Subject: Automatic surfacing cell for impellers and valve discs

We equip workshops that rebuild pump impellers and valve discs. They surface worn faces and seats by hand, and the layer comes out uneven. We need an automatic plasma powder surfacing cell, complete with its power source. We plan on 40 a year.

The parts are round, up to 175 kg and 250 mm tall, and gripped at 200 to 330 mm diameter. Their centre of gravity lies up to 125 mm from the clamping face and 50 mm off the axis. Some jobs use fixtures held by M16 T-bolts. A part's axis must tip from upright to horizontal at 3.2 degrees/s. The part must turn at up to 16 degrees/s, and as slowly as 200 mm/min at the largest rim.

The torch works at 300 A. It must travel 900 mm across at 25 mm/s, rise at 10 mm/s, and oscillate over 40 mm at 40 mm/s. It may sag no more than 2 mm along its travel. We want 0.75 litre of powder on board, fed at up to 30 g/min.

The cell gets 4 m by 2 m of concrete floor under a 2.2 m ceiling, with an aisle in front for open doors. Everything comes in through a doorway 1 m wide, and the total must stay under 1,200 kg. The site has 400 V three-phase outlets of 32 A and 10 A, 230 V at 10 A, and argon, but no cooling water. The air carries metal dust. One stop button must kill the arc and all motion, and the mains switch must be lockable. The power source must stand on a 10 degree slope, as IEC 60974-1 asks.

A welding and machine shop will build the cells. It won't make moulds, patterns or dies for this job.

**Design reasoning**

**Keeping the pool level**

The molten pool has to lie level, so the part must tip and turn whatever carries the torch. Once it does, the torch only has to move in one upright plane through the table's axis. A six-axis arm would still need the positioner, so I choose a tilt-and-turn positioner with a column and boom beside it. A common base would hold the two in line, but together they are 1,240 mm wide and wouldn't pass a 1 m doorway. I make four floor units: positioner, column, console, and power source on its chiller. Positioner and column are anchored, and their alignment is set on site.

**Tipping the part**

A 500 mm three-jaw chuck has jaw steps at 190, 280 and 370 mm diameter, and its scroll covers the sizes between. At those three diameters the jaws end inside the chuck's rim. The chuck weighs 126 kg, so the table carries 300 kg.

The worst case is a horizontal spindle with the part on the highest jaw step. The chuck's face is 261 mm from the tilt axis, the step adds 60 and the centre of gravity 125, so the lever is 446 mm. The part gives 175 x 9.81 x 0.446 = 766 N m. Chuck, faceplate and table gear add about 340, which makes 1,110 N m. The cradle's own parts lie on both sides of the axis and nearly balance.

A size 75 worm gearbox gives 360 N m, so it can't sit directly on the trunnion. I put an 18-tooth pinion and a half-round sector, 114 teeth on the full circle, between them. The pinion then needs 1,110 / 6.33 = 175 N m. At module 5 and 25 mm width, the pinion's tooth root sees 3,900 / (25 x 5 x 0.31) = 100 N/mm2. The 28 mm cross shaft, taken at 24 mm under its key seat, sees about 150 N/mm2 in bending and torsion together. Both are C45. With 400:1 in the double worm, 1,370 rpm becomes 0.54 rpm, or 3.2 degrees/s. The worms and a motor brake hold the load.

The trunnions are 50 mm and run in oil-filled sintered bronze, which suits this slow swing and needs no greasing in dusty air.

**Turning slowly with 300 A through the table**

A part 50 mm off centre needs 175 x 9.81 x 0.05 = 86 N m, and the drive is rated at 118 x 5 = 590. Speed sets the ratio: 100:1 in the worm and 5:1 in the spur pair give 2.7 rpm, or 16 degrees/s. At 200 mm/min on a 330 mm rim the motor turns at only 96 rpm, where its own fan would hardly cool it. It therefore has a separate blower, and an encoder for its inverter.

Two opposed taper roller bearings carry the overhung table and take thrust at every tilt. The welding current must not return through them, so brushes run on a copper ring on the spindle's tail. One brush carries 175 A, hence two. The rotation drive rides on the cradle, so only welding current has to cross into the turning part.

The faceplate has six T-slots for M16 bolts. The ring that centres the chuck unscrews and leaves the plate flat for fixtures.

**Carrying the torch out and back**

Fully out, the head and its powder weigh about 13 kg. I take that load at 1,320 mm beyond the nearest guide block, midway between hopper and torch. With its rounded corners and milled rail seats, a 40 x 70 x 5 steel tube has a second moment of about 530,000 mm4. It bends 128 x 1,320^3 / (3 x 210,000 x 530,000) = 0.9 mm. The weight of the boom with its rails, rack and duct, and bending between the guide blocks, add about 0.6. A 40 x 40 x 5 tube would bend more than 3 mm.

The overhang puts about 295 N m on the carriage. Over blocks 140 mm apart that is 1 kN sideways on each, against a rating of 17.8 kN. The column is 200 x 150 x 8 tube.

For the lift I weigh a screw against a chain. A long ball screw would need a cover against the metal dust, and it doesn't lock itself. A roller chain stands dust better, its second strand returns inside the column, and its worm gearbox locks. About 60 kg hangs on it, 590 N against the 65 / 0.0366 = 1,780 that its gearbox is rated for.

The boom runs by rack and pinion. Accelerating 35 kg at 0.5 m/s2 takes 18 N, so guide friction and cables govern, and the drive gives 17 / 0.02 = 850 N.

Oscillating the whole boom would reverse that mass, and the play of a worm gearbox, at every stroke. A small ball-screw slide at the boom's end moves only the torch and its holder.

**Feeding powder**

A gravity orifice can't be adjusted by motor speed. I use a grooved brass drum under a spout with a 0.6 mm gap. A strip about 4.3 mm wide and 112 long is 0.29 cm3, or 1.3 g of a typical alloy powder per turn. At 30 rpm that is 39 g/min. Argon carries the powder on to the torch. A balance pipe brings the drum room's pressure to the top of the hopper, so that gas doesn't blow up through the powder. The hopper is a clear acrylic tube, which shows the level.

**Making forty a year without tools**

Frames are sawn tube and laser-cut plate, welded. Welding pulls them out of line, so bush seats are bored and rail seats milled afterwards. The sector and table gear are laser-cut blanks, hobbed on their own bores. The slide's blocks, the torch clamps and the feeder body are milled from 6061 aluminium. The console is bent sheet and the stack is a tube frame with sheet panels, with louvres from the turret press. Motors, gearboxes, guides, chuck, torch, refrigeration parts and switchgear are bought.

The torch lead is 22 mm thick and runs through a 32 mm duct on the boom. The boom's cables follow in a conduit loop. The lift's cables hang in a loop behind the column, clear of the conduit's arm.

The tilt drive goes into the frame first. The cradle is built aside with its spindle cartridge, comes in from the column's side, and is hung by trunnions pushed in from outside. Carriage and boom run onto the column rails from below, before the lower stop is fitted. For service, the rotation gearbox comes off from behind and the hopper lid lifts off after one nut.

**Check against the brief**

- Part of 175 kg: met, with 1,110 N m of load and about 20 of bush friction against 360 x 6.33 = 2,280 rated. Grip of 200 to 330 mm and M16 fixtures: met.
- Height of 250 mm: met. The nozzle rises to 1,255 mm, and the tallest part on the highest step ends at 1,126.
- Tilt of 90 degrees at 3.2 degrees/s, and rotation at 16 degrees/s: met as motions, but with the axis horizontal the torch doesn't reach a rim less than 25 mm in front of the jaws. Smooth running at 200 mm/min: to be tested.
- Torch travel: met, 1,024 mm at 25 mm/s, with the motor at 600 rpm. Lift at 10 mm/s: met, at 210 rpm. Oscillation: met, 50 mm at 40 mm/s, at 600 rpm.
- Sag: 1.5 mm calculated for the boom. Guides and joints add to it, so to be tested.
- Powder: about 0.8 litre below the balance pipe's filter, met. Feed rate: to be tested.
- Current of 300 A: torch, source and brushes are rated for it. Handbooks give a 50 mm2 return lead only about 285 A continuous, so it has 70 mm2, with a lug and a saddle to match. Its warming is to be tested. The chiller's 2 kW against the torch's real heat: to be tested. If the heat is more, compressor, condenser and expansion valve must grow.
- Space: met, about 3.1 x 1.7 m with the boom at both ends of travel, and 1.98 m high. The incoming mains lead runs on to the wall.
- Doorway: met, the widest unit is 930 mm.
- Mass: estimated at 940 to 1,010 kg, to be weighed.
- Supplies: met, with breakers of 32, 10 and 10 A. At about 35 V of arc the source takes 300 x 35 / (1.73 x 400 x 0.75) = 20 A, losses and power factor included. The console's drives and supplies come to 1.4 kW, the chiller to 0.9. Stop button: met in the circuit, where its safety relay drops the drives' two contactors and those of the source. Lockable mains switch: met. Source and chiller have their own leads, which the console's switch doesn't cut, so their breakers have padlock lugs too.
- Slope: with its castors swivelled inward, the stack would tip at about 11 degrees on a 320 mm castor track, and one degree is a thin margin. Ears on the chiller's floor plate widen the track to 420 mm, so the wheels stand 188 mm out instead of 138. Tan 11 degrees x 188 / 138 = 0.26, which is over 14 degrees. Met by calculation, to be tested.
- Dust: seals are in place, and the fans of console and power source have filters. The chiller's condenser has none in the model yet and needs a mat. The lift and boom rails run uncovered, so their guide blocks have scrapers. To be tested. The cooling air that the power source loses to its filter mat has to be measured.
- No moulds, patterns or dies: met.

Some weak spots remain. Only control logic keeps torch and chuck apart, so a hard-wired interlock between lift, boom and tilt has to be worked out before release. The lowest 250 mm of lift is allowed only with the boom drawn back, so over the table the nozzle stops at 805 mm. That is below the flat chuck's face at 816, but 85 mm above even the largest rim with the spindle horizontal. The controller therefore also allows the lower lift in front of the jaws while the tilt switch shows the spindle horizontal, and blocks the tilt until the torch is up again. The torch is 34 mm thick, so the nozzle's middle keeps 25 mm from the jaws. Upright, it surfaces rims from there to 188 mm in front of them, and leaned 6 degrees it gets to the tallest part's end at 222. A rim nearer the jaws still has to be done at about 45 degrees of tilt, where the pool lies on a slope. That stays open: the buyer has to say whether such rims occur, and they would need lower jaws or a slimmer torch. The torch's hand-set angle is limited to -10 to +20 degrees by its stop pin. If the chain parts, the carriage falls to its lower buffer. That is 60 kg coming down where hands load the chuck, so the carriage needs a catch that grips the column when the chain goes slack. This need is missed. How the slack chain trips the catch, what it grips and how far the carriage still drops have to be worked out.

The model that follows doesn't have this catch, and its release waits for it.

design.py (build123d, millimetres) builds the pieces and their assembly, and ends with product, the parts list, where each made piece names the folder of its shop programs. Part 1 of 6:

FILE: design.py
"""Impeller surfacing welding cell: tilt-and-turn positioner, column and boom with a plasma powder torch, console, and power source on its chiller."""

import functools
import math
from collections import defaultdict, namedtuple
from contextlib import contextmanager

from build123d import *


CENTRE = [(0, 0)]


def polar(radius, angle):
    return radius * math.cos(math.radians(angle)), radius * math.sin(math.radians(angle))


def circle_of(count, d, start=0):
    return [polar(d / 2, start + 360 * k / count) for k in range(count)]


def swung(point, angle):
    return polar(math.hypot(*point), math.degrees(math.atan2(point[1], point[0])) + angle)


def corners(width, height, about=CENTRE):
    return [(u + i * width / 2, v + j * height / 2) for u, v in about for i in (-1, 1) for j in (-1, 1)]


def row(count, pitch, middle=0):
    return [middle + (k - (count - 1) / 2) * pitch for k in range(count)]


def span(size, middle=0):
    return middle - size / 2, middle + size / 2


BLUE, GREEN, MINT = "#16407c paint", "#489c7a paint", "#62b294 paint"
BEIGE, PEBBLE, PALE, SILVER, MOTOR_GREY = "#a5a697 paint", "#97a192 paint", "#aab4b3 paint", "#bccaca paint", "#94a09c paint"
S235, S355, C45, DC01, ALU = "mild steel S235", "structural steel S355", "steel C45", "steel DC01", "aluminium 6061-T6"

# Fits, on the diameter
RUNNING, SLIP, PRESS = 0.08, 0.04, 0.09
BEARING_FIT, SMALL_BEARING_FIT = 0.02, 0.005
END_PLAY, SENSING_GAP, LEAD_IN = 0.3, 2, 1
EDGE_BREAK = 0.3  # x 45 degrees on the cut edges of sheet and plate that a hand meets

# Metric screws
PITCH = {3: 0.5, 4: 0.7, 5: 0.8, 6: 1, 8: 1.25, 10: 1.5, 12: 1.75, 16: 2}
CLEAR = {3: 3.4, 4: 4.5, 5: 5.5, 6: 6.6, 8: 9, 10: 11, 12: 13.5, 16: 17.5}
COUNTERBORE_4, COUNTERBORE_12 = 8, 20
CAP_HEADS = {3: (5.5, 2.5), 4: (7, 3), 5: (8.5, 4), 6: (10, 5), 8: (13, 6), 10: (16, 8), 12: (18, 10), 16: (24, 14)}  # ISO 4762: head, socket
DRILL_POINT = 0.3  # of the diameter, at 118 degrees
KEYS = {14: (5, 5, 3), 25: (8, 7, 4), 28: (8, 7, 4)}  # DIN 6885 by shaft: width, height, depth in the shaft

# Hollow-shaft worm gearboxes by size
WormBox = namedtuple("WormBox", "centres half base top width reach bore circle thread boss")
BOX_30 = WormBox(30, 40, 40, 57, 58, 55, 14, 65, 6, 75)
BOX_40 = WormBox(40, 50, 50, 71, 73, 70, 18, 75, 6, 87)
BOX_50 = WormBox(50, 60, 60, 84, 87, 80, 25, 85, 8, 100)
BOX_63 = WormBox(63, 72, 72, 102, 106, 95, 28, 95, 8, 110)
BOX_75 = WormBox(75, 86, 86, 119, 114, 121, 28, 115, 8, 140)
MOTOR_D, MOTOR_SHAFT, MOTOR_BORE, MOTOR_STACK = 138, 14, 66, (-130, -55)  # IEC frame 71

# Positioner; x from the tilt axis
PIVOT_X, PIVOT_Z, TILT_RANGE, TILT_OVERRUN = -1115, 555, 90, 2
PAD, PAD_HOLE = (150, 110, 10), 18
FOOT_TUBE, FOOT_Y, FOOT_X, FOOT_NOSE, FOOT_BEVEL = (90, 90, 5, 8), 300, (-455, 525), 60, 38
FOOT_TOP = PAD[2] + FOOT_TUBE[1]
PAD_X = (-440, 500)
SIDE_T, SIDE_Y, SIDE_TOP, EAR_R, NECK_X, TOE_X = 20, 320, 630, 88, 25, 112
GUSSET_Z = (155, 215)
WALL_T, LEDGE, NOTCH = 5, 70, (200, 150)
TILT_MODULE, SECTOR_TEETH, TILT_PINION_TEETH, SECTOR_T = 5, 114, 18, 25
TILT_BEARING = 196  # of the cross shaft from the tilt axis
CROSS_SHAFT = polar(TILT_MODULE * (SECTOR_TEETH + TILT_PINION_TEETH) / 2, TILT_BEARING)
SHAFT_D, SHAFT_BUSH_D, BUSH_FLANGE = 28, 38, 4
TILT_PINION_FACE, TILT_PINION_L, TILT_HUB = (8, 39), 58, 60
TRUNNION_D, TRUNNION_BUSH_D, TRUNNION_HEAD, TRUNNION_SEAT, DIAL_T = 50, 60, (84, 9), 12, 1.5
TRUNNION_SHIM = 1  # picked at assembly to suit the welded widths
TRUNNION_BOSS_D, SECTOR_BORE, SECTOR_HUB, WELD_GAP = 90, 80, 120, 0.4
DIAL_LAND, DIAL_SCREWS = 24, circle_of(2, 46)
TILT_SEAT_T, TILT_SPIGOT = 5, (95, 3)  # the gearbox's spigot and hollow shaft stand proud of its face
TILT_BOX_SCREWS = [polar(BOX_75.circle / 2, angle) for angle in (90, 135, 225, 315)]  # four of its eight holes, all clear of the sector
DIAL_TICKS = [(-90 - angle, 36 if angle % 15 else 32, 41) for angle in range(0, TILT_RANGE + 1, 5)]  # angle, inner and outer radius
POINTER_SCREWS, POINTER_SPACER = [(0, -74), (0, -96)], 12
TILT_CABLE_HOLE, FRAME_EARTH = (-160, -355), (-300, -420)
CRADLE_Y, CRADLE_L, CRADLE_H, CHEEK_T, CRADLE_PLATE_T, CRADLE_WALL_T = 280, 500, 72, 25, 12, 10
CRADLE_INSIDE = (CRADLE_L - 2 * CRADLE_WALL_T, 2 * (CRADLE_Y - CHEEK_T))
DOG_X, DOG_Y, DOG_PITCH, DOG, STOP_D = -51, 168, 50, (80, 50, 25), 30
SECTOR_SCREWS = [(x, s * y) for x, y in (*((x, DOG_Y) for x in row(2, DOG_PITCH, DOG_X)), (-80, 84)) for s in (-1, 1)]
DOG_END, STOP_TRACK, SWITCH_TRACK = DOG_X - DOG[0] / 2, 185, 153  # a dog's end trips its switch before it meets its stop
TILT_STOPS = [swung((DOG_END - STOP_D / 2, s * STOP_TRACK), end + s * TILT_OVERRUN) for s, end in ((-1, 0), (1, TILT_RANGE))]
TILT_SWITCHES = [swung((DOG_END, s * SWITCH_TRACK), end) for s, end in ((-1, 0), (1, TILT_RANGE))]
COVER_X, COVER_Z, COVER_DEPTH, COVER_T = (-445, -245, -97), (-215, -57, 46), 140, 2
COVER_LUG, COVER_LUGS = 20, [(-425, COVER_Z[2], "+Z"), (-217, COVER_Z[2], "+Z"), (-345, COVER_Z[0], "-Z")]
SIDE_HOLD_DOWNS = [(-420, 10), (-420, -180), (-130, 10), (-160, -280)]  # for the router's screws
FRONT_HOLD_DOWNS = circle_of(4, 330)  # for the router's screws
TILT_MOTOR_L, TURN_MOTOR_L = 250, 213
TILT_STAGES, TURN_RATIO = (10, 40), 100

# Table; z along the spindle from the tilt axis
TURN_MODULE, TABLE_TEETH, TURN_PINION_TEETH, TABLE_GEAR_T = 4, 90, 18, 25
TURN_BEARING = 53
TURN_SHAFT = polar(TURN_MODULE * (TABLE_TEETH + TURN_PINION_TEETH) / 2, TURN_BEARING)
TURN_PAD_T, TURN_PINION_FACE, TURN_HUB = 20, (23, 49.5), 56
TURN_BOX_SCREWS = [(TURN_SHAFT[0] + x, TURN_SHAFT[1] + y) for x, y in circle_of(4, BOX_63.circle, 45)]
TURN_PAD_SCREWS = [(-85, 52), (-85, -47), (-22, -85)]  # beside the gearbox, so that it comes off from behind
GUARD_R, PINION_GUARD_R, GUARD_H, GUARD_T, GUARD_ARCS = 190, 58, 52, 2, (328, 240)
HOUSING_D, HOUSING_FLANGE, HOUSING_Z, HOUSING_SCREWS = 190, (245, 14), (-80, 96), circle_of(8, 222, 22.5)
FRONT_BEARING, FRONT_BEARING_Z = (90, 160, 32.5), 47.5  # 30218
REAR_BEARING, REAR_BEARING_Z = (70, 125, 26.25), -25  # 30214
SEAL_W, FRONT_SEAL_D, TAIL_D, SPINDLE_BORE, SPINDLE_END = 12, 130, 65, 40, -124
SPINDLE_FLANGE, SPINDLE_SPIGOT, SPINDLE_SCREWS = 200, 80, circle_of(6, 165)
SLIP_RING_D, SLIP_RING_Z = 90, (-122, -86)
BRUSH_D, BRUSH_L, BRUSH_BORE, BRUSH_HOLDER, BRUSH_PAD_T = 30, 35, 62, ((50, 132), 60, 40), 4
BRUSH_SCREWS, BRUSH_INSULATOR, LUG_AT, BRUSH_TURNS = [(78, -21), (78, 21)], (8, 2), (122, 15), (0, 90)
BRUSH_KEY, BRUSH_KEY_DEPTH = [(66, 0)], 2
TABLE_Z, TABLE_D, TABLE_T = 127, 600, 24
TABLE_SLOT, GEAR_SCREWS = (18, 195, 280), circle_of(6, 290, 30)  # slots for M16 bolts
SLOT_ANGLES, SLOT_RECESS = range(0, 360, 60), (30, 12)  # T-slot DIN 650 size 18: head or nut lies inside the plate
REGISTER, REGISTER_GROOVE, CHUCK_RECESS, REGISTER_SCREWS = (420, 380, 8), (378, 4), 5, circle_of(6, 400, 15)  # DIN 6350 centring recess
INDEX_R, INDEX_SLEEVE = 288, (16, 10)
INDEX_DOG, INDEX_SWITCH = [polar(INDEX_R, 270)], [polar(INDEX_R, 315)]
INDEX_TIP = TABLE_Z - INDEX_SLEEVE[1] - 8 - SENSING_GAP
CHUCK_D, CHUCK_H, CHUCK_BORE, CHUCK_SCREWS, CHUCK_SINK = 500, 110, 200, circle_of(6, 458, 30), 28
JAW_ANGLE, JAW_W, JAW_STEPS = 170, 52, [(95, 32), (140, 60), (185, 88), (232, 0)]
DISC_D, DISC_T = 260, 14

# Profile rails by size; the block lengths of 20 and 15 include their scrapers
Rail = namedtuple("Rail", "width height pitch screw hole head sink top gap block length steel along across deep")
RAIL_20 = Rail(20, 17.5, 60, 5, 6, 9.5, 8.5, 30, 4.6, 44, 82.5, 50.5, 36, 32, 6)
RAIL_15 = Rail(15, 15, 60, 4, 4.5, 7.5, 5.3, 28, 4.3, 34, 69, 39.4, 26, 26, 5.5)
RAIL_MINI = Rail(15, 10, 40, 3, 3.5, 6, 4.5, 16, 4, 32, 58.8, 43.4, 25, 25, 4)

# Boom and carriage; the torch stands in the plane y = 0 of the table's axis
COLUMN_X, BOOM_Z, BOOM_FRONT = -10, 1320, 96
BOOM_TUBE, BOOM_X, BOOM_SKIM = (40, 70, 5, 8), (-680, 740), 1
BOOM_REAR, BOOM_TOP = BOOM_FRONT + BOOM_TUBE[0] - BOOM_SKIM, BOOM_TUBE[1] / 2
BOOM_RAIL_L, BOOM_RAIL_X, BOOM_RAIL_Z, BOOM_BLOCK_X = 1350, 30, 19, 122
BOOM_LAND = BOOM_RAIL_Z - RAIL_15.width / 2
RACK_MODULE, RACK_TEETH, RACK_SIZE, BOOM_PINION_TEETH, BOOM_RATIO = 2, 170, 20, 20, 50
RACK_SCREWS = row(6, 200)
BOOM_SHAFT = (-40, BOOM_FRONT - RACK_SIZE + RACK_MODULE - RACK_MODULE * BOOM_PINION_TEETH / 2)
CARRIAGE, CARRIAGE_T, CARRIAGE_SIDE_T, CARRIAGE_DEPTH, HOOD_T = (336, 224), 15, 12, 150, 2
CARRIAGE_Y = BOOM_REAR + RAIL_15.top
CARRIAGE_REAR, CARRIAGE_FRONT = CARRIAGE_Y + CARRIAGE_T, CARRIAGE_Y - CARRIAGE_DEPTH
SIDE_SCREW_Z = (-98, -60, 60, 98)
SIDE_SCREWS = [(x, z) for x in span(CARRIAGE[0] - CARRIAGE_SIDE_T) for z in SIDE_SCREW_Z]
HOOD_LEVERS = [(-124, 88), (124, 88)]
SHELF_W, SHELF_Z, SHELF_T, SHELF_SCREWS = 200, 38, 8, (-146, -122, 122, 146)
BOOM_SWITCH, CARRIAGE_PORT, HEAD_PORT, HEAD_PORT_D = (40, 37), (134, 60), -765, 20
DUCT, DUCT_X, DUCT_AT = (32, 32, 1.5, 3), (-680, 660), (-10, -19)
STRAP_W, STRAP_T, STRAP_DROP, REAR_STRAP_W = 30, 5, 75, 95
STRAP_X = (BOOM_X[0] + STRAP_W / 2, BOOM_X[1] - STRAP_W / 2)
STRAP_Y, STRAP_SCREW_Y = DUCT_AT[0] - DUCT[0] / 2 - STRAP_T, row(2, 14, BOOM_FRONT + BOOM_TUBE[0] / 2)
BOOM_RANGE = (COLUMN_X + CARRIAGE[0] / 2 - BOOM_X[1] + STRAP_W, COLUMN_X - CARRIAGE[0] / 2 - BOOM_X[0] - STRAP_W)
CARRIER_Y, CARRIER_D, CARRIER_Z, CARRIER_SCREWS = 420, 28, 178, [(100, 80), (140, 80)]
BRACKET_T, CARRIER_ARM_T = 6, 8
CARRIAGE_EARTH, STRAP_EARTH = (134, -75), (0, 50)

# Column and base
STRIP, STRIP_H, LIFT_RAIL_X, LIFT_RAIL_Z = 25, 24, 80, (720, 1700)
STRIP_SHOULDER = 3  # the rail's datum edge
COLUMN_FACE = CARRIAGE_REAR + RAIL_20.top + STRIP_H
COLUMN_TUBE, COLUMN_TOP, COLUMN_CAP_T = (200, 150, 8, 12), 1712, 12
COLUMN_Y, COLUMN_REAR = COLUMN_FACE + COLUMN_TUBE[1] / 2, COLUMN_FACE + COLUMN_TUBE[1]
CLIP_D, LOOP_CLIP, LIFT_CABLE_X = 16, (-20, 1050), -60  # both cable runs lie beyond the carrier arm's reach
COLUMN_CLIPS = [LOOP_CLIP, (LIFT_CABLE_X, 1000), (LIFT_CABLE_X, 1500)]
BASE_TUBE, BASE_X, BASE_Y, BASE_CROSS = (80, 150, 5, 8), (-400, 280), (-190, 680), 380
DECK, DECK_Z = (720, 560, 15), 160
COLUMN_FLANGE, GUSSET, DECK_EARTHS = (320, 20), (55, 150, 10), [(235, -262), (-335, 225)]
COLUMN_FOOT = DECK_Z + DECK[2] + COLUMN_FLANGE[1]
COLUMN_BOLTS, FLANGE_HOLE = corners(260, 260) + corners(110, 260), 100
DECK_HOLD_DOWNS = corners(280, 180)  # for the router's screws, under the column's flange
LIFT_RANGE, LIFT_BLOCK_Z, LIFT_RATIO, LIFT_BOX_X = (-440, 260), 70, 80, -80
BUFFER, BUFFER_AT = (30, 20), (-50, CARRIAGE_Y + CARRIAGE_T / 2)
STOP_BLOCK, STOP_Z, STOP_SCREWS = (80, 70), BOOM_Z - CARRIAGE[1] / 2 + LIFT_RANGE[0] - BUFFER[1], [(0, 28), (0, 50)]
LIFT_SWITCH_X, LIFT_SWITCH_Y, SWITCH_TAB_Y, LIFT_OVERRUN = -120, CARRIAGE_REAR + SENSING_GAP, COLUMN_FACE - STRIP_H + 3, 5
LIFT_SWITCHES = [(LIFT_SWITCH_X, BOOM_Z + end + edge) for end, edge in zip(LIFT_RANGE, span(CARRIAGE[1] - 2 * LIFT_OVERRUN))]  # the carriage's edges trip them
CHAIN_PITCH, CHAIN_ROLLER, CHAIN_PLATE, SPROCKET_TEETH, CHAIN_SPAN = 12.7, 8.5, 11.8, 18, 88  # ISO 606 08B-1
SPROCKET_R = CHAIN_PITCH / 2 / math.sin(math.pi / SPROCKET_TEETH)
SPROCKET_Y, SPROCKET_Z = COLUMN_FACE - 8, COLUMN_TOP + COLUMN_CAP_T + BOX_50.base
IDLER_Z = SPROCKET_Z - CHAIN_SPAN * CHAIN_PITCH
IDLER_BLOCK, IDLER_BLOCK_X, IDLER_SCREW_PITCH, IDLER_PIN = (20, 60, 20), 20, 38, 10
CHAIN_BLOCK, CHAIN_WAIST, CHAIN_SCREWS = (50, 54, 15), (30, 26), corners(36, 40)
CHAIN_PIN, CHAIN_WIDTH, LINK_PLATE_T, LINK_SPAN = 4.45, 17, 1.5, CHAIN_WAIST[0] + 0.6  # the width is over the riveted pins
LINK_Y, LINK_Z = round(SPROCKET_Y - SPROCKET_R - CARRIAGE_REAR, 1), SPROCKET_Z - 42.5 * CHAIN_PITCH - BOOM_Z

# Head
HEAD_Z, HEAD_PLATE_T, HEAD_H, HEAD_X = BOOM_Z + 12, 12, 66, (-1068, -570)
HEAD_FACE, HEAD_SCREWS = BOOM_FRONT - HEAD_PLATE_T, corners(44, 36, [(-610, 0)])
WEAVE_X, WEAVE_Y, WEAVE_FRONT, WEAVE_RANGE, WEAVE_LEAD = -974, 50, 23, 25, 4
WEAVE_ROOM, WEAVE_MOTOR_X, WEAVE_COVER_END, WEAVE_COVER_T = (-1056, -925), -860, -905, 1.5
WEAVE_RAIL_L, WEAVE_BLOCK_X, SLIDER, NUT_SCREWS = 120, WEAVE_X - 27, (20, 44), [(WEAVE_Y, -16), (WEAVE_Y, 16)]
END_BLOCK_SCREWS, MOTOR_BLOCK_SCREWS, WEAVE_COVER_SCREWS = [(-1062, -22), (-1062, 22)], corners(26, 50, [(-900, 0)]), [(-1062, 40), (-912, 34)]
END_BEARING, DRIVE_BEARING, MOTOR_BLOCK_STEP = (8, 22, 7), (10, 26, 8), (WEAVE_COVER_END + 1, 2.5)  # 608 and 6000
END_SEAT, DRIVE_SEAT = END_BEARING[1] - SMALL_BEARING_FIT, DRIVE_BEARING[1] - SMALL_BEARING_FIT  # K7
NEMA_23_SCREWS, COUPLING_SCREWS = corners(47.14, 47.14), (5, 31)
WEAVE_HOME, HOME_TIP, HOME_SWITCH_L = [(-964, 12)], HEAD_FACE - RAIL_MINI.gap + 0.8, 30  # the guide block covers it over the last 10 mm toward +x
ROD_X, ROD_D, ROD_Z, ARM_T, ARM_H, ARM_X, CAP_X = -886, 28, (1092, 1440), 20, 50, (-995, -856), -952
KNOB_X, CAP_SCREWS, MAST_AT, MAST_H = -935, [(-864, -14), (-864, 14)], (-882, 60), 160
TORCH_ANGLES, ANGLE_PIN, ANGLE_PIN_R = (-10, 20), 6, 15
TORCH_TIP, HANDLE_Z, HANDLE_D, HANDLE_L = (-1050, 0, 995), 73, 22, 300
SADDLE, SADDLE_SCREWS = (30, 50), [(0, -18), (0, 18)]

# Powder feeder; from the drum's middle
FEEDER_X, FEEDER_Z, FEEDER_BODY, FEEDER_H = -735, 1425, (68, 50), (-47, 60)
FEEDER_SCREWS, FEEDER_PLATE_SCREWS, FEEDER_MOTOR_SCREWS = [(-17, -36), (-17, 40)], corners(38, 50), circle_of(4, 30, 45)
DRUM_D, DRUM_BORE, DRUM_X, DRUM_ROOM, DRUM_SCREW_X, GAS_Z = 38, 8, (-20, 12), 40, -13, -29
POWDER_WAY, FUNNEL_THROAT, FUNNEL_SEAL_T = 6.3, (20, 10), 1.5
DRUM_GROOVE, SPOUT, SPOUT_SCREW_Z, SPOUT_GAP = (35, 10), (6, 1.5, 48), 30, 0.6  # the heap in this gap stands while the drum does; a turn takes 1.3 g away
SEAL_ROOM, SEAL_CARRIER_X, SEAL_CARRIER_L, DRUM_SEAL = 42, -29.8, 9, (22, 7)
RING_LEAD_L, RING_LEAD_ANGLE, RING_LEAD_R = 3, 18, 0.5  # lead-in to ISO 3601-2, wider at its mouth than the free ring
CARRIER_RING, LID_RING, LID_GROOVE = (39, 2), (84, 2), (89, 83.6, 1.6)
HOPPER_D, HOPPER_WALL, HOPPER_H, HOPPER_RIM, HOPPER_SEAT, SPIDER_T, LID_T = 90, 4, 165, 98, 39, 4, 6
HOPPER_SOCKET, SOCKET_CHAMFER, LID_SKIRT, FUNNEL_MOUTH, SPIDER_D, SPIDER_SCREWS = HOPPER_D + 1, 0.5, 3, 62, 79, circle_of(4, 70, 45)  # the sockets take raw tube
BALANCE_PIPE, BALANCE_AT, BALANCE_Z, BALANCE_PORT, RELIEF_PORT = (4, 1), (0, 35), (16, 196), 14, -8

# Cabinets
SKIN = 1.5
LOUVRE_W, LOUVRE_H = 10, 4
BUTTON_HOLE, GLAND_HOLE, MAINS_GLAND_HOLE = 22.3, 20.5, 32.5
FAN_SCREWS, AIR_SLOT = corners(105, 105), (6, 9)

# Console; from the middle of its floor
CONSOLE_AT, CONSOLE_W, CONSOLE_D = (-90, -440), 600, 480
PLINTH_TUBE, PLINTH_INSET, CONSOLE_FLOOR_T = (30, 60, 2, 4), 3, 2
CONSOLE_Z, DESK_Z = (PLINTH_TUBE[1] + CONSOLE_FLOOR_T, 766), (830, 955)
DOOR, DOOR_Z, DOOR_GAP, DOOR_DEPTH, DOOR_PIVOT = (514, 606), 421, 3, 20, (12, 10)
LOCK_AT = (-200, 401)
HINGE_PIN, KEEPER_T = 6, 2
LOCK_NECK = DOOR_DEPTH + KEEPER_T + 0.6
DESK_WINDOW, DESK_LEDGE, DESK_PANEL_T = (524, 430), (15, 3), 2
DESK_SCREWS = [(x, y) for x in span(DESK_WINDOW[0] - 13) for y in row(3, 190)]
SCREEN_AT, SCREEN, SCREEN_SCREWS = (-104, 52), (196, 146), corners(184, 100)
SELECTOR_AT, STOP_AT, START_BUTTONS = (-158, -140), (-47, -140), [(110, -140), (212, -140)]
JOG_BUTTONS = [(108 + x, 8 + y) for x, y in circle_of(4, 62)]
LECTERN_X, LECTERN_Y, LECTERN_Z = (8, 244), (78, 208), (20, 62)
CONSOLE_LOUVRES, CONSOLE_LOUVRE_L = [(x, y) for x in row(2, 200) for y in row(8, 30, 30)], 90
CONSOLE_FAN, CONSOLE_GLANDS, GLAND_Z = (0, 250), row(9, 55), 105
MAIN_SWITCH_AT, MAIN_SWITCH_DEPTH, MAIN_SWITCH_SCREWS = (100, 230), 54, corners(48, 48)
GEAR_PLATE, GEAR_PLATE_Z, GEAR_PLATE_SCREWS, GEAR_POST_L = (480, 540, 4), 440, corners(450, 510), 35
FILTER_SEAT = 1.5
DIN_RAIL_L, DIN_RAIL_Y, DIN_SCREW_X = 420, (200, -170), 200  # top-hat rail TH 35 to EN 60715
CONSOLE_DEVICES = {  # width, height, depth, places
    "Rotation inverter": (72, 142, 150, [(-196, 20)]), "Tilt inverter": (72, 142, 150, [(-114, 20)]), "Stepper driver": (34, 118, 76, [(x, 20) for x in row(3, 44, -6)]),
    "Drive supply": (50, 215, 115, [(90, 20)]), "Control supply": (38, 159, 97, [(146, 20)]), "Mains filter": (50, 130, 70, [(203, 20)])}
DIN_DEVICES = {
    "Main breaker": (54, 82, 70, [(-160, DIN_RAIL_Y[0])]), "Contactor": (45, 77, 86, [(x, DIN_RAIL_Y[0]) for x in row(2, 47, -58)]),
    "Safety relay": (23, 99, 112, [(28, DIN_RAIL_Y[0])]), "Controller": (140, 90, 83, [(116, DIN_RAIL_Y[0])]),
    "Terminal row": (280, 66, 48, [(0, DIN_RAIL_Y[1])]), "Feeder driver": (36, 90, 60, [(165, DIN_RAIL_Y[1])])}

# Power source on its chiller; from the middle of the floor under them
STACK_AT, STACK_W, STACK_D, POST = (1010, -580), 440, 700, 30
CHILLER_Z, SOURCE_Z, STACK_FLOORS, STACK_LID_T = (80, 808), (808, 1380), (6, 3), 2
FRAME_TUBE, SILL_H, WAIST_H = (POST, POST, 1.5, 3), 45, 25
BAY_W, BAY_D, SOURCE_BAY = STACK_W - 2 * POST, STACK_D - 2 * POST, 425
CHILLER_BAY = (CHILLER_Z[0] + STACK_FLOORS[0] + SILL_H, CHILLER_Z[1] - WAIST_H)
SOURCE_OPENING = (SOURCE_Z[0] + STACK_FLOORS[1] + WAIST_H, SOURCE_Z[1] - STACK_LID_T - POST)
CHILLER_H, SOURCE_H = CHILLER_BAY[1] - CHILLER_BAY[0], SOURCE_OPENING[1] - SOURCE_OPENING[0]
PANEL_GAP, PANEL_RECESS, PANEL_STRIP = 1.5, 2, (20, 4)
CHILLER_SPLIT, SOURCE_SPLIT = 74, 85
CHILLER_SCREWS, SOURCE_SCREWS = (-300, 45, 100, 300), (-238, 65, 105, 238)
SOURCE_FRONT_LOUVRES = [(x, y) for x in row(3, 108) for y in row(18, 15, -97)]
SOURCE_SIDE_LOUVRES = [(x, y) for x in row(2, 104) for y in row(24, 18, -22)]
CHILLER_LOUVRES = [(x, y) for x in row(3, 106) for y in row(19, 17, -130)]
SOURCE_LOUVRE_L, CHILLER_LOUVRE_L = 70, 56
GRILLE, GRILLE_HOLE = [(x, y) for x in row(6, 52, 72) for y in row(20, 30)], (44, 24)
FLOWMETERS, DISPLAY_AT, DISPLAY, DISPLAY_SCREWS = [(x, 150) for x in row(3, 33, -108)], (60, 180), (184, 120), corners(172, 108)
METER_PORTS = [(0, 0), (0, 46)]  # inlet and outlet
METER_HOLES = [(x + dx, y + dy) for dx, dy in METER_PORTS for x, y in FLOWMETERS]
THERMOSTAT_AT, THERMOSTAT, THERMOSTAT_SCREWS = (-72, 226), (172, 90), corners(160, 78)
RATING_PLATE_AT, RATING_PLATE = (66, 222), (76, 84, 0.8)
CASTORS, CASTOR_SCREWS, CASTOR_WHEEL, CASTOR_TRAIL = corners(STACK_W - 20, STACK_D - 120), corners(54, 54), 64, 22
CASTOR_EARS = (STACK_W + 60, 80)  # the castors' screws lie on both sides of the sills
STACK_BOLTS, SLEEVE = corners(STACK_W - POST, 500), (14, 2)
CHILLER_REAR_EARTH, SOURCE_REAR_EARTH = (-120, -60), (40, -60)
EARTH_BOSS_L, PANEL_EARTH, FLOOR_EARTH, CHASSIS_EARTH = 10, (60, 200), (150, 130), (-150, -80)
SOURCE_FRONT_EARTHS, SOURCE_SIDE_EARTH, CHILLER_FRONT_EARTH, CHILLER_SIDE_EARTH, MAINS_EARTH = [(-150, 60), (-48, 135)], (107, -34), (120, 52), (260, 160), (-110, -90)
SOURCE_FAN, SOURCE_FAN_SIZE, SOURCE_FAN_SCREWS = (-45, 137), (225, 80, 216), corners(184, 184)
SOURCE_SOCKETS, SOURCE_GLANDS, MAINS_GLAND, CHILLER_GLANDS = [(x, -170) for x in row(2, 70, -75)], [(x, -170) for x in row(3, 42, 51)], (138, -170), [(x, 190) for x in row(3, 60)]
SOURCE_BREAKER, CHILLER_BREAKER, POLE, BREAKER_SCREWS, FLOOR_GLAND = (3, (125, -50)), (2, (25, 60)), 18, [(0, -50), (0, 50)], (165, -30)  # poles and place
CHASSIS, CHASSIS_Y, CHASSIS_WINDOW = (370, 530, 4), 45, (310, 50, -154)
SINK_Y, SINK_FINS, SINK_WINDOWS, SINK_WINDOW_H = 153, (5, 7.5, 55), [(-56, 60), (82, 146)], 120  # gap, pitch and depth of the fins
STUD_H, RECTIFIER_STUDS = 15, [(-22, 40), (-22, 0), (-22, -40), (22, -40)]  # two from the secondary, minus, plus
PRIMARY_STUDS, SECONDARY_STUDS, CHOKE_STUDS = [(-60, -15), (-60, 15)], [(30, 0), (60, 0)], [(35, 0), (-35, 0)]
SOURCE_DEVICES = {
    "Inverter module": (170, 150, 95, [(-18, SINK_Y)]), "Output rectifier": (90, 150, 95, [(120, SINK_Y)]), "Pilot supply": (70, 110, 60, [(-18, -20)]),
    "Source contactor": (55, 70, 90, [(-140, 210)]), "Pilot contactor": (45, 56, 80, [(-143, 113)]), "Arc igniter": (110, 60, 55, [(90, -76)]),
    "Gas valve": (26, 40, 62, [(x, 5) for x in row(3, 42, -115)])}
BOARD, BOARD_AT, BOARD_HOLES, STANDOFF = (110, 84, 1.6), (90, 16), corners(100, 74), 10
BOARD_OUTPUTS, BOARD_INPUTS, BOARD_SUPPLY, BOARD_SPARE = [(-47, y) for y in row(4, 14)], (47, 0), (47, -23), (47, 23)  # terminals
SOURCE_UNITS = {"Main transformer": (170, 190, (-85, -170)), "Output choke": (130, 150, (95, -170))}  # foot and place
DRIER_H, COIL_INLET = 110, (-12, -73, 150)
CHILLER_UNITS = {"Filter drier": (56, 50, (-42, -25)), "Condenser": (110, 340, (-130, -72)), "Compressor": (190, 190, (60, -150)), "Water tank": (250, 130, (-30, 180)), "Water pump": (150, 110, (70, 30))}

# Cables
LEAD_D, TWO_CORE, LANE, BEND = 22, 5, 18, 5
MAINS_D = 18  # H07RN-F 4G6
RETURN_D = CLIP_D  # H01N2-D 1 x 70, in a saddle of its own size
BASE_RUN_Z = DECK_Z + DECK[2] + 9
RISER_Y, RISER_Z = CARRIER_Y + 70, 135  # the lift's loop hangs from a saddle on the carrier bracket
TILT_CLIP_D, WALL_CLIPS, CRADLE_CLIP, WALL_RISE, CRADLE_RISE = 13, [(-140, 440), (200, 480)], (35, -205), 85, 70  # the cradle's cables span over the cross shaft
POWER, CONTROL, EARTH, HOSE, PIPE = "black rubber", "blue plastic", "green plastic", "white plastic", "copper"

CUT = Mode.SUBTRACT
AXES = {"X": Vector(1, 0, 0), "Y": Vector(0, 1, 0), "Z": Vector(0, 0, 1)}
FACING = {  # turns a piece's z to that side; on the four upright sides its y points up
    "+Z": Location(), "-Z": Rot(180, 0, 0),
    "-Y": Plane((0, 0, 0), (1, 0, 0), (0, -1, 0)).location, "+Y": Plane((0, 0, 0), (-1, 0, 0), (0, 1, 0)).location,
    "+X": Plane((0, 0, 0), (0, 1, 0), (1, 0, 0)).location, "-X": Plane((0, 0, 0), (0, -1, 0), (-1, 0, 0)).location}
FRONT, BACK, RIGHT, LEFT, DOWN = (FACING[side] for side in ("-Y", "+Y", "+X", "-X", "-Z"))
PIECES, THREADS = {}, []


def listed(entry):
    """Enters the piece of a make_ function in the parts list, with the threads that its features give."""
    def enter(make):
        folder = make.__name__.removeprefix("make_")
        name = folder.replace("_", " ").capitalize()
        PIECES[name] = entry if "bought" in entry else {"folder": folder, **entry}

        @functools.cache
        @functools.wraps(make)
        def built():
            THREADS.clear()
            part = make()
            if THREADS:
                PIECES[name]["threads"] = list(THREADS)
            return part
        built.title = name
        return built
    return enter


def made(material, finish, **more):
    return listed({"material": material, "finish": finish, **more})


def bought(name, material=None, finish=None, grams=None):
    return listed({"bought": name, **({"material": material, "finish": finish, "grams": grams} if material else {})})


def spot(axis, across, along):
    """The point that lies along an axis, and across it by the two other coordinates in the order x, y, z."""
    place = list(across)
    place.insert("XYZ".index(axis[-1]), along)
    return tuple(place)


def block(xs, ys, zs, mode=Mode.ADD):
    with Locations(tuple(sum(pair) / 2 for pair in (xs, ys, zs))):
        Box(*(abs(b - a) for a, b in (xs, ys, zs)), mode=mode)


def rounds(d, a, b, at=CENTRE, axis="Z", mode=Mode.ADD):
    with Locations([Pos(spot(axis, p, (a + b) / 2)) * FACING["+" + axis] for p in at]):
        Cylinder(d / 2, abs(b - a), mode=mode)


def holes(d, a, b, at=CENTRE, axis="Z"):
    rounds(d, a, b, at, axis, CUT)


def thread(d, a, b, at=CENTRE, axis="Z", pitch=None, male=True):
    THREADS.extend({"male": male, "d": d, "pitch": pitch or PITCH[d], "from": spot(axis, p, a), "to": spot(axis, p, b)} for p in at)


def drill_points(d, floor, at, side):
    with Locations([Pos(spot(side, p, floor)) * FACING[side] for p in at]):
        Cone(d / 2, 0, DRILL_POINT * d, align=(Align.CENTER, Align.CENTER, Align.MIN), mode=CUT)


def taps(d, a, b, at=CENTRE, axis="Z", pitch=None, blind=False):
    """Tapped holes from the mouth at a to b; a blind one is drilled three pitches deeper."""
    pitch = pitch or PITCH[d]
    holes(d, a, b, at, axis)
    if blind:
        core, floor = round(d - pitch + 0.01, 1), b + math.copysign(3 * pitch, b - a)
        holes(core, b, floor, at, axis)
        drill_points(core, floor, at, "+-"[b < a] + axis)
    thread(d, a, b, at, axis, pitch, male=False)


def prism(outline, a, b, plane=Plane.XY, mode=Mode.ADD, r=0):
    with BuildSketch(plane.offset(a), mode=Mode.PRIVATE) as sketch:
        with BuildLine():
            Polyline(*outline, close=True)
        make_face()
        if r:
            fillet(sketch.vertices(), r)
    extrude(sketch.sketch, amount=b - a, dir=plane.z_dir, mode=mode)


def slab(xs, ys, zs, r, mode=Mode.ADD, plane=Plane.XY):
    prism([(xs[0], ys[0]), (xs[1], ys[0]), (xs[1], ys[1]), (xs[0], ys[1])], *zs, plane, mode, r)


def slots(length, width, a, b, at, plane=Plane.XY, mode=CUT):
    """Round-ended slots; at lists their middles and angles."""
    with BuildSketch(plane.offset(a), mode=Mode.PRIVATE) as sketch:
        with Locations([Pos(u, v) * Rot(0, 0, angle) for u, v, angle in at]):
            SlotOverall(length, width)
    extrude(sketch.sketch, amount=b - a, dir=plane.z_dir, mode=mode)


def hexagon(flats, a, b, mode=Mode.ADD):
    prism(circle_of(6, flats / math.cos(math.pi / 6)), a, b, mode=mode)


def turned(*profile, mode=Mode.ADD):
    """A body of revolution about z through points (diameter, z)."""
    with BuildSketch(Plane.XZ, mode=Mode.PRIVATE) as sketch:
        with BuildLine():
            Polyline(*[(d / 2, z) for d, z in profile], close=True)
        make_face()
    revolve(sketch.sketch.faces(), Axis.Z, mode=mode)


def ring(outer, inner, a, b, mode=Mode.ADD):
    turned((inner, a), (outer, a), (outer, b), (inner, b), mode=mode)


def box_tube(section, a, b, plane=Plane.XY):
    width, height, wall, r = section
    slab(span(width), span(height), (a, b), r, plane=plane)
    slab(span(width - 2 * wall), span(height - 2 * wall), (a, b), r - wall, CUT, plane)


def angle_bar(leg, thick, length):
    prism([(0, 0), (leg, 0), (leg, thick), (thick, thick), (thick, leg), (0, leg)], *span(length), Plane.YZ)


def flange(a, b, t, height):
    """Folds a leg up from the edge a to b of a sheet that lies left of that edge on z = 0; the inside radius is t."""
    along = Vector(*b) - Vector(*a)
    plane = Plane(a, along.cross(AXES["Z"]), -along)
    with BuildSketch(plane, mode=Mode.PRIVATE) as sketch:
        with BuildLine():
            RadiusArc((0, 0), (2 * t, 2 * t), -2 * t)
            Polyline((2 * t, 2 * t), (2 * t, height), (t, height), (t, 2 * t))
            RadiusArc((t, 2 * t), (0, t), t)
            Line((0, t), (0, 0))
        make_face()
    extrude(sketch.sketch, amount=along.length, dir=along.normalized())


def tray(width, depth, t, height, sides="SENW"):
    """A sheet of that size over its legs, which are folded up on the sides named by the compass."""
    x0, x1 = -width / 2 + 2 * t * ("W" in sides), width / 2 - 2 * t * ("E" in sides)
    y0, y1 = -depth / 2 + 2 * t * ("S" in sides), depth / 2 - 2 * t * ("N" in sides)
    block((x0, x1), (y0, y1), (0, t))
    edges = {"S": ((x0, y0), (x1, y0)), "E": ((x1, y0), (x1, y1)), "N": ((x1, y1), (x0, y1)), "W": ((x0, y1), (x0, y0))}
    for side in sides:
        flange(*edges[side], t, height)


def folded(line, t, a, b, plane=Plane.XY, r=None):
    """A strip bent along a line of corners, with its thickness to the left of the line."""
    r = r or t
    points = [Vector(*p) for p in line]
    lefts = [AXES["Z"].cross(q - p).normalized() for p, q in zip(points, points[1:])]
    mitres = [lefts[0], *((m + n) / (1 + m.dot(n)) for m, n in zip(lefts, lefts[1:])), lefts[-1]]
    others = [p + m * t for p, m in zip(points, mitres)]
    with BuildSketch(plane.offset(a), mode=Mode.PRIVATE) as sketch:
        with BuildLine():
            Polyline(*points, *others[::-1], close=True)
        make_face()
        for k in range(1, len(points) - 1):
            inner, outer = (others[k], points[k]) if lefts[k - 1].cross(lefts[k]).Z > 0 else (points[k], others[k])
            fillet(sketch.vertices().sort_by_distance(inner)[0], r)
            fillet(sketch.vertices().sort_by_distance(outer)[0], r + t)
    extrude(sketch.sketch, amount=b - a, dir=plane.z_dir)


def broken_edges(part, t):
    """Chamfers the cut edges along both faces of a folded sheet or a tube of that thickness; they are dressed by hand before the coat."""
    beside = defaultdict(list)
    for face in part.faces():
        for edge in face.edges():
            beside[edge].append(face.normal_at(edge @ 0.5))
    chamfer([edge for edge, normals in beside.items() if normals[0].dot(normals[-1]) < 0.9 and abs(edge.length - t) > 0.01 and not edge.is_closed], EDGE_BREAK)


def backlash(module):
    return round(0.03 * module, 2)


def gear(module, teeth, a, b):
    """An involute spur gear of 20 degrees with a tooth on +x, and the root fillets that a hob leaves."""
    pitch, angle, step = module * teeth / 2, math.radians(20), 360 / teeth
    base, tip, root = pitch * math.cos(angle), pitch + module, pitch - 1.25 * module
    thick, nose, sunk = (math.pi * module / 2 - backlash(module)) / 2, 0.2 * module, 1.05 * module

    def involute(r):
        roll = math.acos(base / r)
        return r, math.degrees(thick / pitch + math.tan(angle) - angle - math.tan(roll) + roll)

    def trochoid(slant):
        (down, aside), rolled = polar(nose, slant), sunk * math.tan(math.radians(slant))
        x, y = pitch - sunk - down, rolled + aside
        return math.hypot(x, y), math.degrees((thick + sunk * math.tan(angle) + nose / math.cos(angle) + rolled) / pitch - math.atan2(y, x))
    form = trochoid(70)[0]
    flank = [involute(form + (tip - form) * f) for f in (0, 0.1, 0.35, 0.65, 1)]
    foot = [trochoid(slant) for slant in (0, 30, 50, 62)] + flank[:1]
    with BuildSketch(Plane.XY.offset(a), mode=Mode.PRIVATE) as sketch:
        edges = []
        for mid in (step * k for k in range(teeth)):
            edges += [Edge.make_spline([Vector(polar(r, mid + side * half)) for r, half in curve]) for side in (-1, 1) for curve in (foot, flank)]
            edges.append(Edge.make_three_point_arc(*(polar(tip, mid + side * flank[-1][1]) for side in (-1, 0, 1))))
            edges.append(Edge.make_three_point_arc(*(polar(root, mid + turn) for turn in (foot[0][1], step / 2, step - foot[0][1]))))
        add(Face(Wire(edges)))
    extrude(sketch.sketch, amount=b - a, dir=(0, 0, 1))


def meshing(wheel, pinion, bearing):
    """The turn of a pinion that stands at that bearing from its wheel."""
    return bearing + 180 + 180 / pinion + bearing * wheel / pinion


def keyway_reach(shaft):
    width, height, depth = KEYS[shaft]
    return shaft / 2 + height - depth + 0.3


def keyed_bore(shaft, a, b):
    holes(shaft, a, b)
    block((0, keyway_reach(shaft)), span(KEYS[shaft][0]), (a, b), CUT)


def keyseats(shaft, seats):
    """Round-ended key seats on the +x side of a shaft along z."""
    width, height, depth = KEYS[shaft]
    for a, b in seats:
        slots(b - a, width, shaft / 2 - depth, shaft / 2, [(0, (a + b) / 2, 90)], Plane.YZ)


PLACES, BODIES, JOINS, ORDER = defaultdict(list), defaultdict(list, frame=[]), [], [[]]


def heading(way, at=Location()):
    """A side such as "-Y" in the frame at, as a direction in the product."""
    return [round(v, 6) for v in (at * Pos(AXES[way[1]] * int(way[0] + "1"))).position - at.position]


def put(piece, body, places, way=None, path=None, also=False, travel=1000, **more):
    """Places copies of a piece, and enters their step of assembly: from their own +z unless a way or path is given; also: in the step before."""
    names, steps = [], {}
    for at in places if isinstance(places, list) else [places]:
        PLACES[piece].append(at)
        names.append(f"{piece}-{len(PLACES[piece])}")
        source = heading(way) if isinstance(way, str) else way or heading("+Z", at)
        steps.setdefault(tuple(source), []).append(names[-1])
    BODIES[body] += names
    if also:
        ORDER[-1][-1]["put"] += names
    else:
        ORDER[-1] += [{"put": copies, **({"path": path} if path else {"from": source, "travel": travel}), **more} for source, copies in steps.items()]
    return names


@contextmanager
def group(name, way="+Z", path=None, travel=2000):
    """What is put inside is built aside first, and then comes in as one."""
    ORDER.append([])
    yield
    steps = ORDER.pop()
    ORDER[-1] += [{"group": name, "steps": steps}, {"put": ["@" + name], **({"path": path} if path else {"from": heading(way) if isinstance(way, str) else way, "travel": travel})}]


def join(kind, copies, *others):
    JOINS.extend([copy, other, kind] for copy in copies for other in others)
    return copies


def pairs(kind, copies, others):
    JOINS.extend([copy, other, kind] for copy, other in zip(copies, others))
    return copies


def seats(frame, side, along, at):
    return [frame * Pos(spot(side, p, along)) * FACING[side] for p in at]


def screws(d, length, body, frame, side, along, at, kind="Cap screw", locked=False, **more):
    """Screws whose heads bear on the face at along, on that side."""
    name = f"{kind} M{d}x{length}" + ", thread lock" * (locked or kind == "Set screw")
    standard = {"Cap screw": "ISO4762", "Button screw": "ISO7380", "Hex bolt": "ISO4017", "Set screw": "ISO4026"}[kind]
    PIECES[name] = {"bought": f"{standard} M{d}x{length}"}
    return put(name, body, seats(frame, side, along, at), **{"travel": length + 5, **more})


def limit_switches(body, frame, side, tip, face, at):
    put("Limit switch", body, seats(frame, side, tip, at), travel=60)
    put("Switch nut", body, seats(frame, side, face, at), travel=60)


def fit_earth(stud, body="frame"):
    put("Earth terminal", body, stud)
    screws(4, 8, body, stud, "+Z", 1, CENTRE, "Button screw", locked=True)


def fit_saddles(piece, d, screw_length, body, places, turn=90):
    for seat in (at * Rot(0, 0, turn) for at in places):
        put(piece, body, seat, travel=100)
        screws(5, screw_length, body, seat, "+Z", 1, saddle_screws(d), "Button screw", locked=True)


def where(frame, *point):
    return tuple((frame * Pos(*point)).position)


# ---- Standard parts

@functools.cache
def make_cap_screw(d, length):
    head, socket = CAP_HEADS[d]
    with BuildPart() as screw:
        turned((0, -length), (0.85 * d, -length), (d, 0.075 * d - length), (d, 0), (head, 0), (head, 0.9 * d), (head - 0.2 * d, d), (0, d))
        hexagon(socket, 0.45 * d, d, CUT)
    return screw.part


@functools.cache
def make_button_screw(d, length):
    with BuildPart() as screw:
        turned((0, -length), (d, -length), (d, 0), (1.9 * d, 0), (1.9 * d, 0.08 * d), (1.7 * d, 0.22 * d), (0.8 * d, 0.55 * d), (0, 0.55 * d))
        hexagon(0.625 * d, 0.2 * d, d, CUT)
    return screw.part


@functools.cache
def make_hex_bolt(d, length):
    with BuildPart() as bolt:
        rounds(d, -length, 0)
        hexagon(CAP_HEADS[d][0], 0, 0.625 * d)
    return bolt.part


@functools.cache
def make_set_screw(d, length):
    with BuildPart() as screw:
        turned((0, -length), (d - 1.2, -length), (d, 0.6 - length), (d, 0), (0, 0))
        hexagon(d / 2, -0.4 * length, 0, CUT)
    return screw.part


def parallel_key(shaft, length):
    width, height, depth = KEYS[shaft]
    with BuildPart() as key:
        slots(length, width, 0, height, [(0, 0, 90)], mode=Mode.ADD)
    return key.part


def key_place(frame, shaft, middle):
    return frame * Pos(shaft / 2 - KEYS[shaft][2], 0, middle) * RIGHT


@bought("parallel key DIN 6885 A 8 x 7 x 50", C45, "steel", 21)
def make_key_8x50():
    return parallel_key(28, 50)


def worm_case(box, face, square=False, bolts=4):
    """The finned case of a worm gearbox: output along z, worm along x above it, motor flange at +x."""
    worm, side = [(box.centres, 0)], box.width / 2
    rounds(2 * box.base - 8, 5 - side, side - 5)
    rounds(box.boss, -side, side)
    rounds(2 * (box.top - box.centres) - 6, -box.half, box.reach - 9, worm, "X")
    for foot in ((-box.base, 8 - box.base), (box.top - 7, box.top)):
        block(span(2 * box.half), foot, span(box.width - 2))
    for rib in (-0.3 * box.width, 0, 0.3 * box.width):
        block(span(2 * box.half - 4), (4 - box.base, box.top - 4), span(5, rib))
    if square:
        slab(span(face, box.centres), span(face), (box.reach - 10, box.reach), 5, plane=Plane.YZ)
    else:
        rounds(face, box.reach - 10, box.reach, worm, "X")
    holes(1.6 * box.centres, *span(box.centres / 2))
    holes(box.bore + 12, -side, side)
    holes(0.62 * box.centres, 4 - box.half, box.reach, worm, "X")
    for s in (-1, 1):
        taps(box.thread, s * side, s * (side - 2 * box.thread), circle_of(bolts, box.circle, 45))


def worm_wheel(box, keyed=True, proud=0):
    """The bronze wheel on its hollow output shaft."""
    ends = span(box.width + 2 * proud)
    with BuildPart() as wheel:
        rounds(box.bore + 12 - RUNNING, *ends)
        rounds(box.bore + 20, *span(box.centres / 2 - 0.2))
        rounds(1.5 * box.centres - 0.6, *span(0.4 * box.centres))
        keyed_bore(box.bore, *ends) if keyed else holes(box.bore, *ends)
    return wheel.part


def worm(box, motor_shaft=0):
    """The worm with its two bearings, along z, with z = 0 at the motor flange."""
    journal, core, crest, end, mid = 0.62 * box.centres - RUNNING, 0.36 * box.centres, box.centres / 2, box.reach + box.half - 4.1, box.reach
    near, far = span(0.9 * box.centres, mid)
    turned((0, 1), (journal, 1), (journal, mid - 0.8 * box.centres), (core, mid - 0.8 * box.centres), (core, near), (crest, near), (crest, far), (core, far),
           (core, mid + 0.8 * box.centres), (journal, mid + 0.8 * box.centres), (journal, end), (0, end))
    if motor_shaft:
        holes(motor_shaft, 0, 2 * motor_shaft + 4)


def motor_seat(box):
    """Where a motor lies on its gearbox: shaft toward the worm, y away from the wheel."""
    return Plane((box.reach, box.centres, 0), (0, 0, 1), (-1, 0, 0)).location


def induction_housing(length, box_width):
    """An IEC 71 housing with flange, fan cowl, and terminal box at +y."""
    turned((0, 0), (140, 0), (140, -10), (112, -10), (112, -20), (126, -24), (126, -150), (MOTOR_D, -150), (MOTOR_D, 22 - length), (130, 7 - length), (112, -length), (0, -length))
    with PolarLocations(64, 24, 7.5):
        block(span(9), span(2.5), (-148, -28))
    slab(span(box_width - 6), (-116, -30), (-106, -45), 6, plane=Plane.XZ)
    slab(span(box_width), (-119, -27), (-116, -104), 8, plane=Plane.XZ)
    rounds(20, -132, -116, [(0, 88)])
    holes(110, -150, -30)
    holes(124, 6 - length, -160)
    holes(MOTOR_SHAFT + RUNNING, -160, 0)
    holes(10, -length, 6 - length, circle_of(12, 85) + circle_of(6, 45))


def induction_stator():
    with BuildPart() as stator:
        ring(110, MOTOR_BORE, *MOTOR_STACK)
        ring(98, 72, MOTOR_STACK[0] - 17, MOTOR_STACK[1] + 17)
    return stator.part


def induction_rotor(tail, fan=True):
    with BuildPart() as rotor:
        rounds(MOTOR_SHAFT, -tail, 30)
        rounds(22, -149.9, -30.1)
        rounds(MOTOR_BORE - 0.6, *MOTOR_STACK)
        if fan:
            rounds(112, 16 - tail, 18 - tail)
            with PolarLocations(30, 6):
                block(span(50), span(2), (-tail, 17 - tail))
    return rotor.part


def fan_wheel(bore, hub, depth):
    """A fan's motor on four struts, and its blades, in a frame of that bore."""
    rounds(hub, 0, depth - 1)
    with PolarLocations((bore + hub) / 4, 4, 45):
        block(span((bore - hub) / 2 + 4), span(5), (0, 3))
    with PolarLocations((bore + hub) / 4 - 0.03 * bore, 7):
        with Locations(Pos(0, 0, 0.56 * depth) * Rot(35, 0, 0)):
            Box((bore - hub) / 2 - 1, 0.2 * bore, 1.5)


def stepper_body(side, length, shaft):
    """A hybrid stepper with the encoder under its rear cap."""
    slab(span(side), span(side), (-10, 0), 5)
    slab(span(side - 1), span(side - 1), (0.3 * side - length, -10), side / 6)
    slab(span(side), span(side), (-length, 0.3 * side - length), 5)
    holes(0.6 * side, 0.4 * side - length, -10)
    holes(shaft + RUNNING, 4 - length, 0)


def stepper_rotor(side, length, shaft):
    with BuildPart() as rotor:
        rounds(0.6 * side - 0.4, 0.4 * side - length + 0.1, -10.1)
        rounds(shaft, 5 - length, 2 * shaft + 3)
    return rotor.part

@bought("inductive limit switch M12 x 1, flush, range 4, 24 V PNP", "brass", "nickel", 30)
def make_limit_switch():
    with BuildPart() as switch:
        turned((0, 0), (10.5, 0), (10.5, 2), (12, 2), (12, 45), (8, 45), (8, 50), (0, 50))
        thread(12, 2, 45, pitch=1)
    return switch.part


@bought("ISO4035 M12x1")
def make_switch_nut():
    with BuildPart() as nut:
        hexagon(18, 0, 6)
        holes(12, 0, 6)
    return nut.part


def lock_nut(d, flats, height, over_all):
    with BuildPart() as nut:
        hexagon(flats, 0, height)
        turned((0, height), (0.94 * flats, height), (0.8 * flats, over_all), (0, over_all))
        holes(d, 0, over_all)
    return nut.part


def plain_ring(outer, inner, height):
    with BuildPart() as part:
        ring(outer, inner, 0, height)
    return part.part


def o_ring(bore, cord):
    with BuildPart() as seal:
        Torus((bore + cord) / 2, cord / 2)
    return seal.part


@made(S235, "zinc steel")
def make_shaft_washer():
    with BuildPart() as washer:
        ring(36, CLEAR[8], 0, 4)
    return washer.part


# ---- Positioner frame

@made(S235, BLUE)
def make_anchor_pad():
    with BuildPart() as pad:
        slab(span(PAD[0]), span(PAD[1]), (0, PAD[2]), 6)
        holes(PAD_HOLE, 0, PAD[2], [(PAD[0] / 2 - 27, 0)])
    return pad.part


@made(S235, BLUE)
def make_foot():
    top, drop = FOOT_TUBE[1] / 2, FOOT_NOSE * math.tan(math.radians(FOOT_BEVEL))
    with BuildPart() as foot:
        box_tube(FOOT_TUBE, *FOOT_X, Plane.YZ)
        broken_edges(foot, FOOT_TUBE[2])
        prism([(FOOT_X[1] - FOOT_NOSE, top), (FOOT_X[1], top - drop), (FOOT_X[1], top)], *span(FOOT_TUBE[0]), Plane.XZ, CUT)
    return foot.part


@made(S235, BLUE)
def make_cross_tube():
    with BuildPart() as tube:
        box_tube(FOOT_TUBE, *span(2 * FOOT_Y - FOOT_TUBE[0]))
    return tube.part


def side_plate():
    """The outline with its ear round the tilt axis, and both bush seats."""
    floor, top = FOOT_TOP - PIVOT_Z, SIDE_TOP - PIVOT_Z
    prism([(FOOT_X[0], floor), (TOE_X, floor), (TOE_X, GUSSET_Z[0] - PIVOT_Z), (NECK_X, GUSSET_Z[1] - PIVOT_Z), (NECK_X, top), (FOOT_X[0], top)], 0, SIDE_T, r=1)
    rounds(2 * EAR_R, 0, SIDE_T)
    holes(TRUNNION_BUSH_D, 0, SIDE_T)
    holes(SHAFT_BUSH_D, 0, SIDE_T, [CROSS_SHAFT])
    holes(CLEAR[6], 0, SIDE_T, SIDE_HOLD_DOWNS)


@made(S235, BLUE)
def make_near_side_plate():
    with BuildPart() as plate:
        side_plate()
        with Locations(CROSS_SHAFT):
            holes(CLEAR[8], 0, SIDE_T, TILT_BOX_SCREWS)
        taps(20, 0, SIDE_T, [TILT_CABLE_HOLE], pitch=1.5)
        taps(4, SIDE_T, SIDE_T - 8, POINTER_SCREWS, blind=True)
    return plate.part


@made(S235, BLUE)
def make_far_side_plate():
    with BuildPart() as plate:
        side_plate()
        taps(12, SIDE_T, 0, TILT_SWITCHES, pitch=1)
        taps(4, 0, 8, [FRAME_EARTH], blind=True)
    return plate.part


@made(S235, BLUE)
def make_gearbox_seat():
    """Centres the tilt gearbox on the cross shaft's bores, and keeps its hollow shaft off the side plate."""
    with BuildPart() as seat:
        ring(BOX_75.boss, TILT_SPIGOT[0] + RUNNING, 0, TILT_SEAT_T)
        holes(CLEAR[8], 0, TILT_SEAT_T, TILT_BOX_SCREWS)
    return seat.part


@made(S235, BLUE)
def make_rear_wall():
    height = SIDE_TOP - FOOT_TOP - 2 * WALL_T
    with BuildPart() as wall:
        block(span(2 * SIDE_Y), (0, height), (0, WALL_T))
        flange((SIDE_Y, height), (-SIDE_Y, height), WALL_T, LEDGE)
        slab(span(NOTCH[0]), (height - NOTCH[1], height + 50), (0, LEDGE), 20, CUT)
        broken_edges(wall, WALL_T)
        taps(5, 0, WALL_T, [(y + aside, z - FOOT_TOP) for (y, z), d in zip(WALL_CLIPS, (TILT_CLIP_D, RETURN_D)) for along, aside in saddle_screws(d)])
    return wall.part


@made(S235, BLUE)
def make_apron():
    with BuildPart() as apron:
        folded([(TOE_X - 9, FOOT_TOP), (TOE_X - 9, GUSSET_Z[0]), (NECK_X + 5, GUSSET_Z[1] - 10)], WALL_T, -SIDE_Y, SIDE_Y, Plane.XZ)
        broken_edges(apron, WALL_T)
    return apron.part


@made(S235, BLUE)
def make_tilt_stop():
    with BuildPart() as stop:
        rounds(STOP_D, 0, 35)
    return stop.part


@made(S235, BLUE)
def make_cover_lug():
    with BuildPart() as lug:
        block(span(25), span(COVER_LUG), (-COVER_LUG, 0))
        taps(5, 0, -11, blind=True)
    return lug.part


@made(DC01, BLUE)
def make_gearbox_cover():
    bend = 2 * COVER_T
    left, step, right = COVER_X[0] + bend, COVER_X[1], COVER_X[2] - bend
    low, mid, top = COVER_Z[0] + bend, COVER_Z[1], COVER_Z[2] - bend
    with BuildPart() as cover:
        prism([(left, low), (step, low), (step, mid), (right, mid), (right, top), (left, top)], 0, COVER_T)
        for edge in (((left, low), (step, low)), ((right, mid), (right, top)), ((right, top), (left, top)), ((left, top), (left, low))):
            flange(*edge, COVER_T, COVER_DEPTH - 1)
        for x, z, side in COVER_LUGS:
            holes(6, *span(2 * bend, z), [(x, COVER_DEPTH - COVER_LUG / 2)], "Y")
        mirror(about=Plane.XY, mode=Mode.REPLACE)
        broken_edges(cover, COVER_T)
    return cover.part


def flanged_bush(running, outer, collar):
    """Turned from oil-filled cored bar (SAE 841), so that it needs no greasing."""
    bore = running + PRESS  # pressing closes it again
    with BuildPart() as bush:
        turned((bore, 0.5 - SIDE_T), (bore + 1, -SIDE_T), (outer - 1.5, -SIDE_T), (outer + PRESS, 1.5 - SIDE_T), (outer + PRESS, 0), (collar, 0),
               (collar, BUSH_FLANGE), (bore + 1.6, BUSH_FLANGE), (bore, BUSH_FLANGE - 0.8))
    return bush.part


@made("sintered bronze", "bronze")
def make_trunnion_bush():
    return flanged_bush(TRUNNION_D, TRUNNION_BUSH_D, 74)


@made("sintered bronze", "bronze")
def make_shaft_bush():
    return flanged_bush(SHAFT_D + RUNNING, SHAFT_BUSH_D, 48)  # bored over the bright bar's size


@made(C45, "zinc steel")
def make_trunnion():
    length, journal = SIDE_Y + SIDE_T + BUSH_FLANGE + END_PLAY + TRUNNION_SHIM - CRADLE_Y + TRUNNION_SEAT, TRUNNION_D - RUNNING
    head, high = TRUNNION_HEAD
    with BuildPart() as pin:
        turned((CLEAR[12], -length), (journal - 2, -length), (journal, 1 - length), (journal, 0), (head, 0), (head, high), (DIAL_LAND, high),
               (DIAL_LAND, high + DIAL_T), (CLEAR[12], high + DIAL_T))  # its screw bears on this land, not on the dial
        taps(3, high, 0, DIAL_SCREWS)
    return pin.part


@bought("shim ring DIN 988 50 x 62 x 1", "steel", "steel", 8)
def make_trunnion_shim():
    return plain_ring(62, TRUNNION_D, TRUNNION_SHIM)


@made("aluminium 5052-H32", "aluminium")
def make_tilt_dial():
    with BuildPart() as dial:
        ring(TRUNNION_HEAD[0], DIAL_LAND + 1, 0, DIAL_T)
        holes(CLEAR[3], 0, DIAL_T, DIAL_SCREWS)
        for angle, inner, outer in DIAL_TICKS:
            with Locations(Rot(0, 0, angle)):
                block((inner, outer), span(0.15), (DIAL_T - 0.3, DIAL_T), CUT)
    return dial.part


@made("aluminium 5052-H32", "aluminium")
def make_tilt_pointer():
    with BuildPart() as pointer:
        prism([(0, -44), (-9, -62), (-9, -106), (9, -106), (9, -62)], 0, 3, r=1)
        holes(CLEAR[4], 0, 3, POINTER_SCREWS)
    return pointer.part


@bought("spacer sleeve 4.3 x 10 x 12", "steel", "zinc steel", 6)
def make_pointer_spacer():
    return plain_ring(10, 4.3, POINTER_SPACER)


# ---- Tilt drive

TILT_DRIVE = "double worm gearbox 040/075, 400:1, 360 N m, with IEC 71 brake motor 400 V 0.37 kW 1370 rpm, brake 5 N m, encoder"


@bought(TILT_DRIVE, "aluminium", BLUE, 5200)
def make_tilt_gearbox():
    with BuildPart() as case:
        worm_case(BOX_75, 90, bolts=8)
        ring(TILT_SPIGOT[0], 70, -BOX_75.width / 2 - TILT_SPIGOT[1], -BOX_75.width / 2)
    return case.part
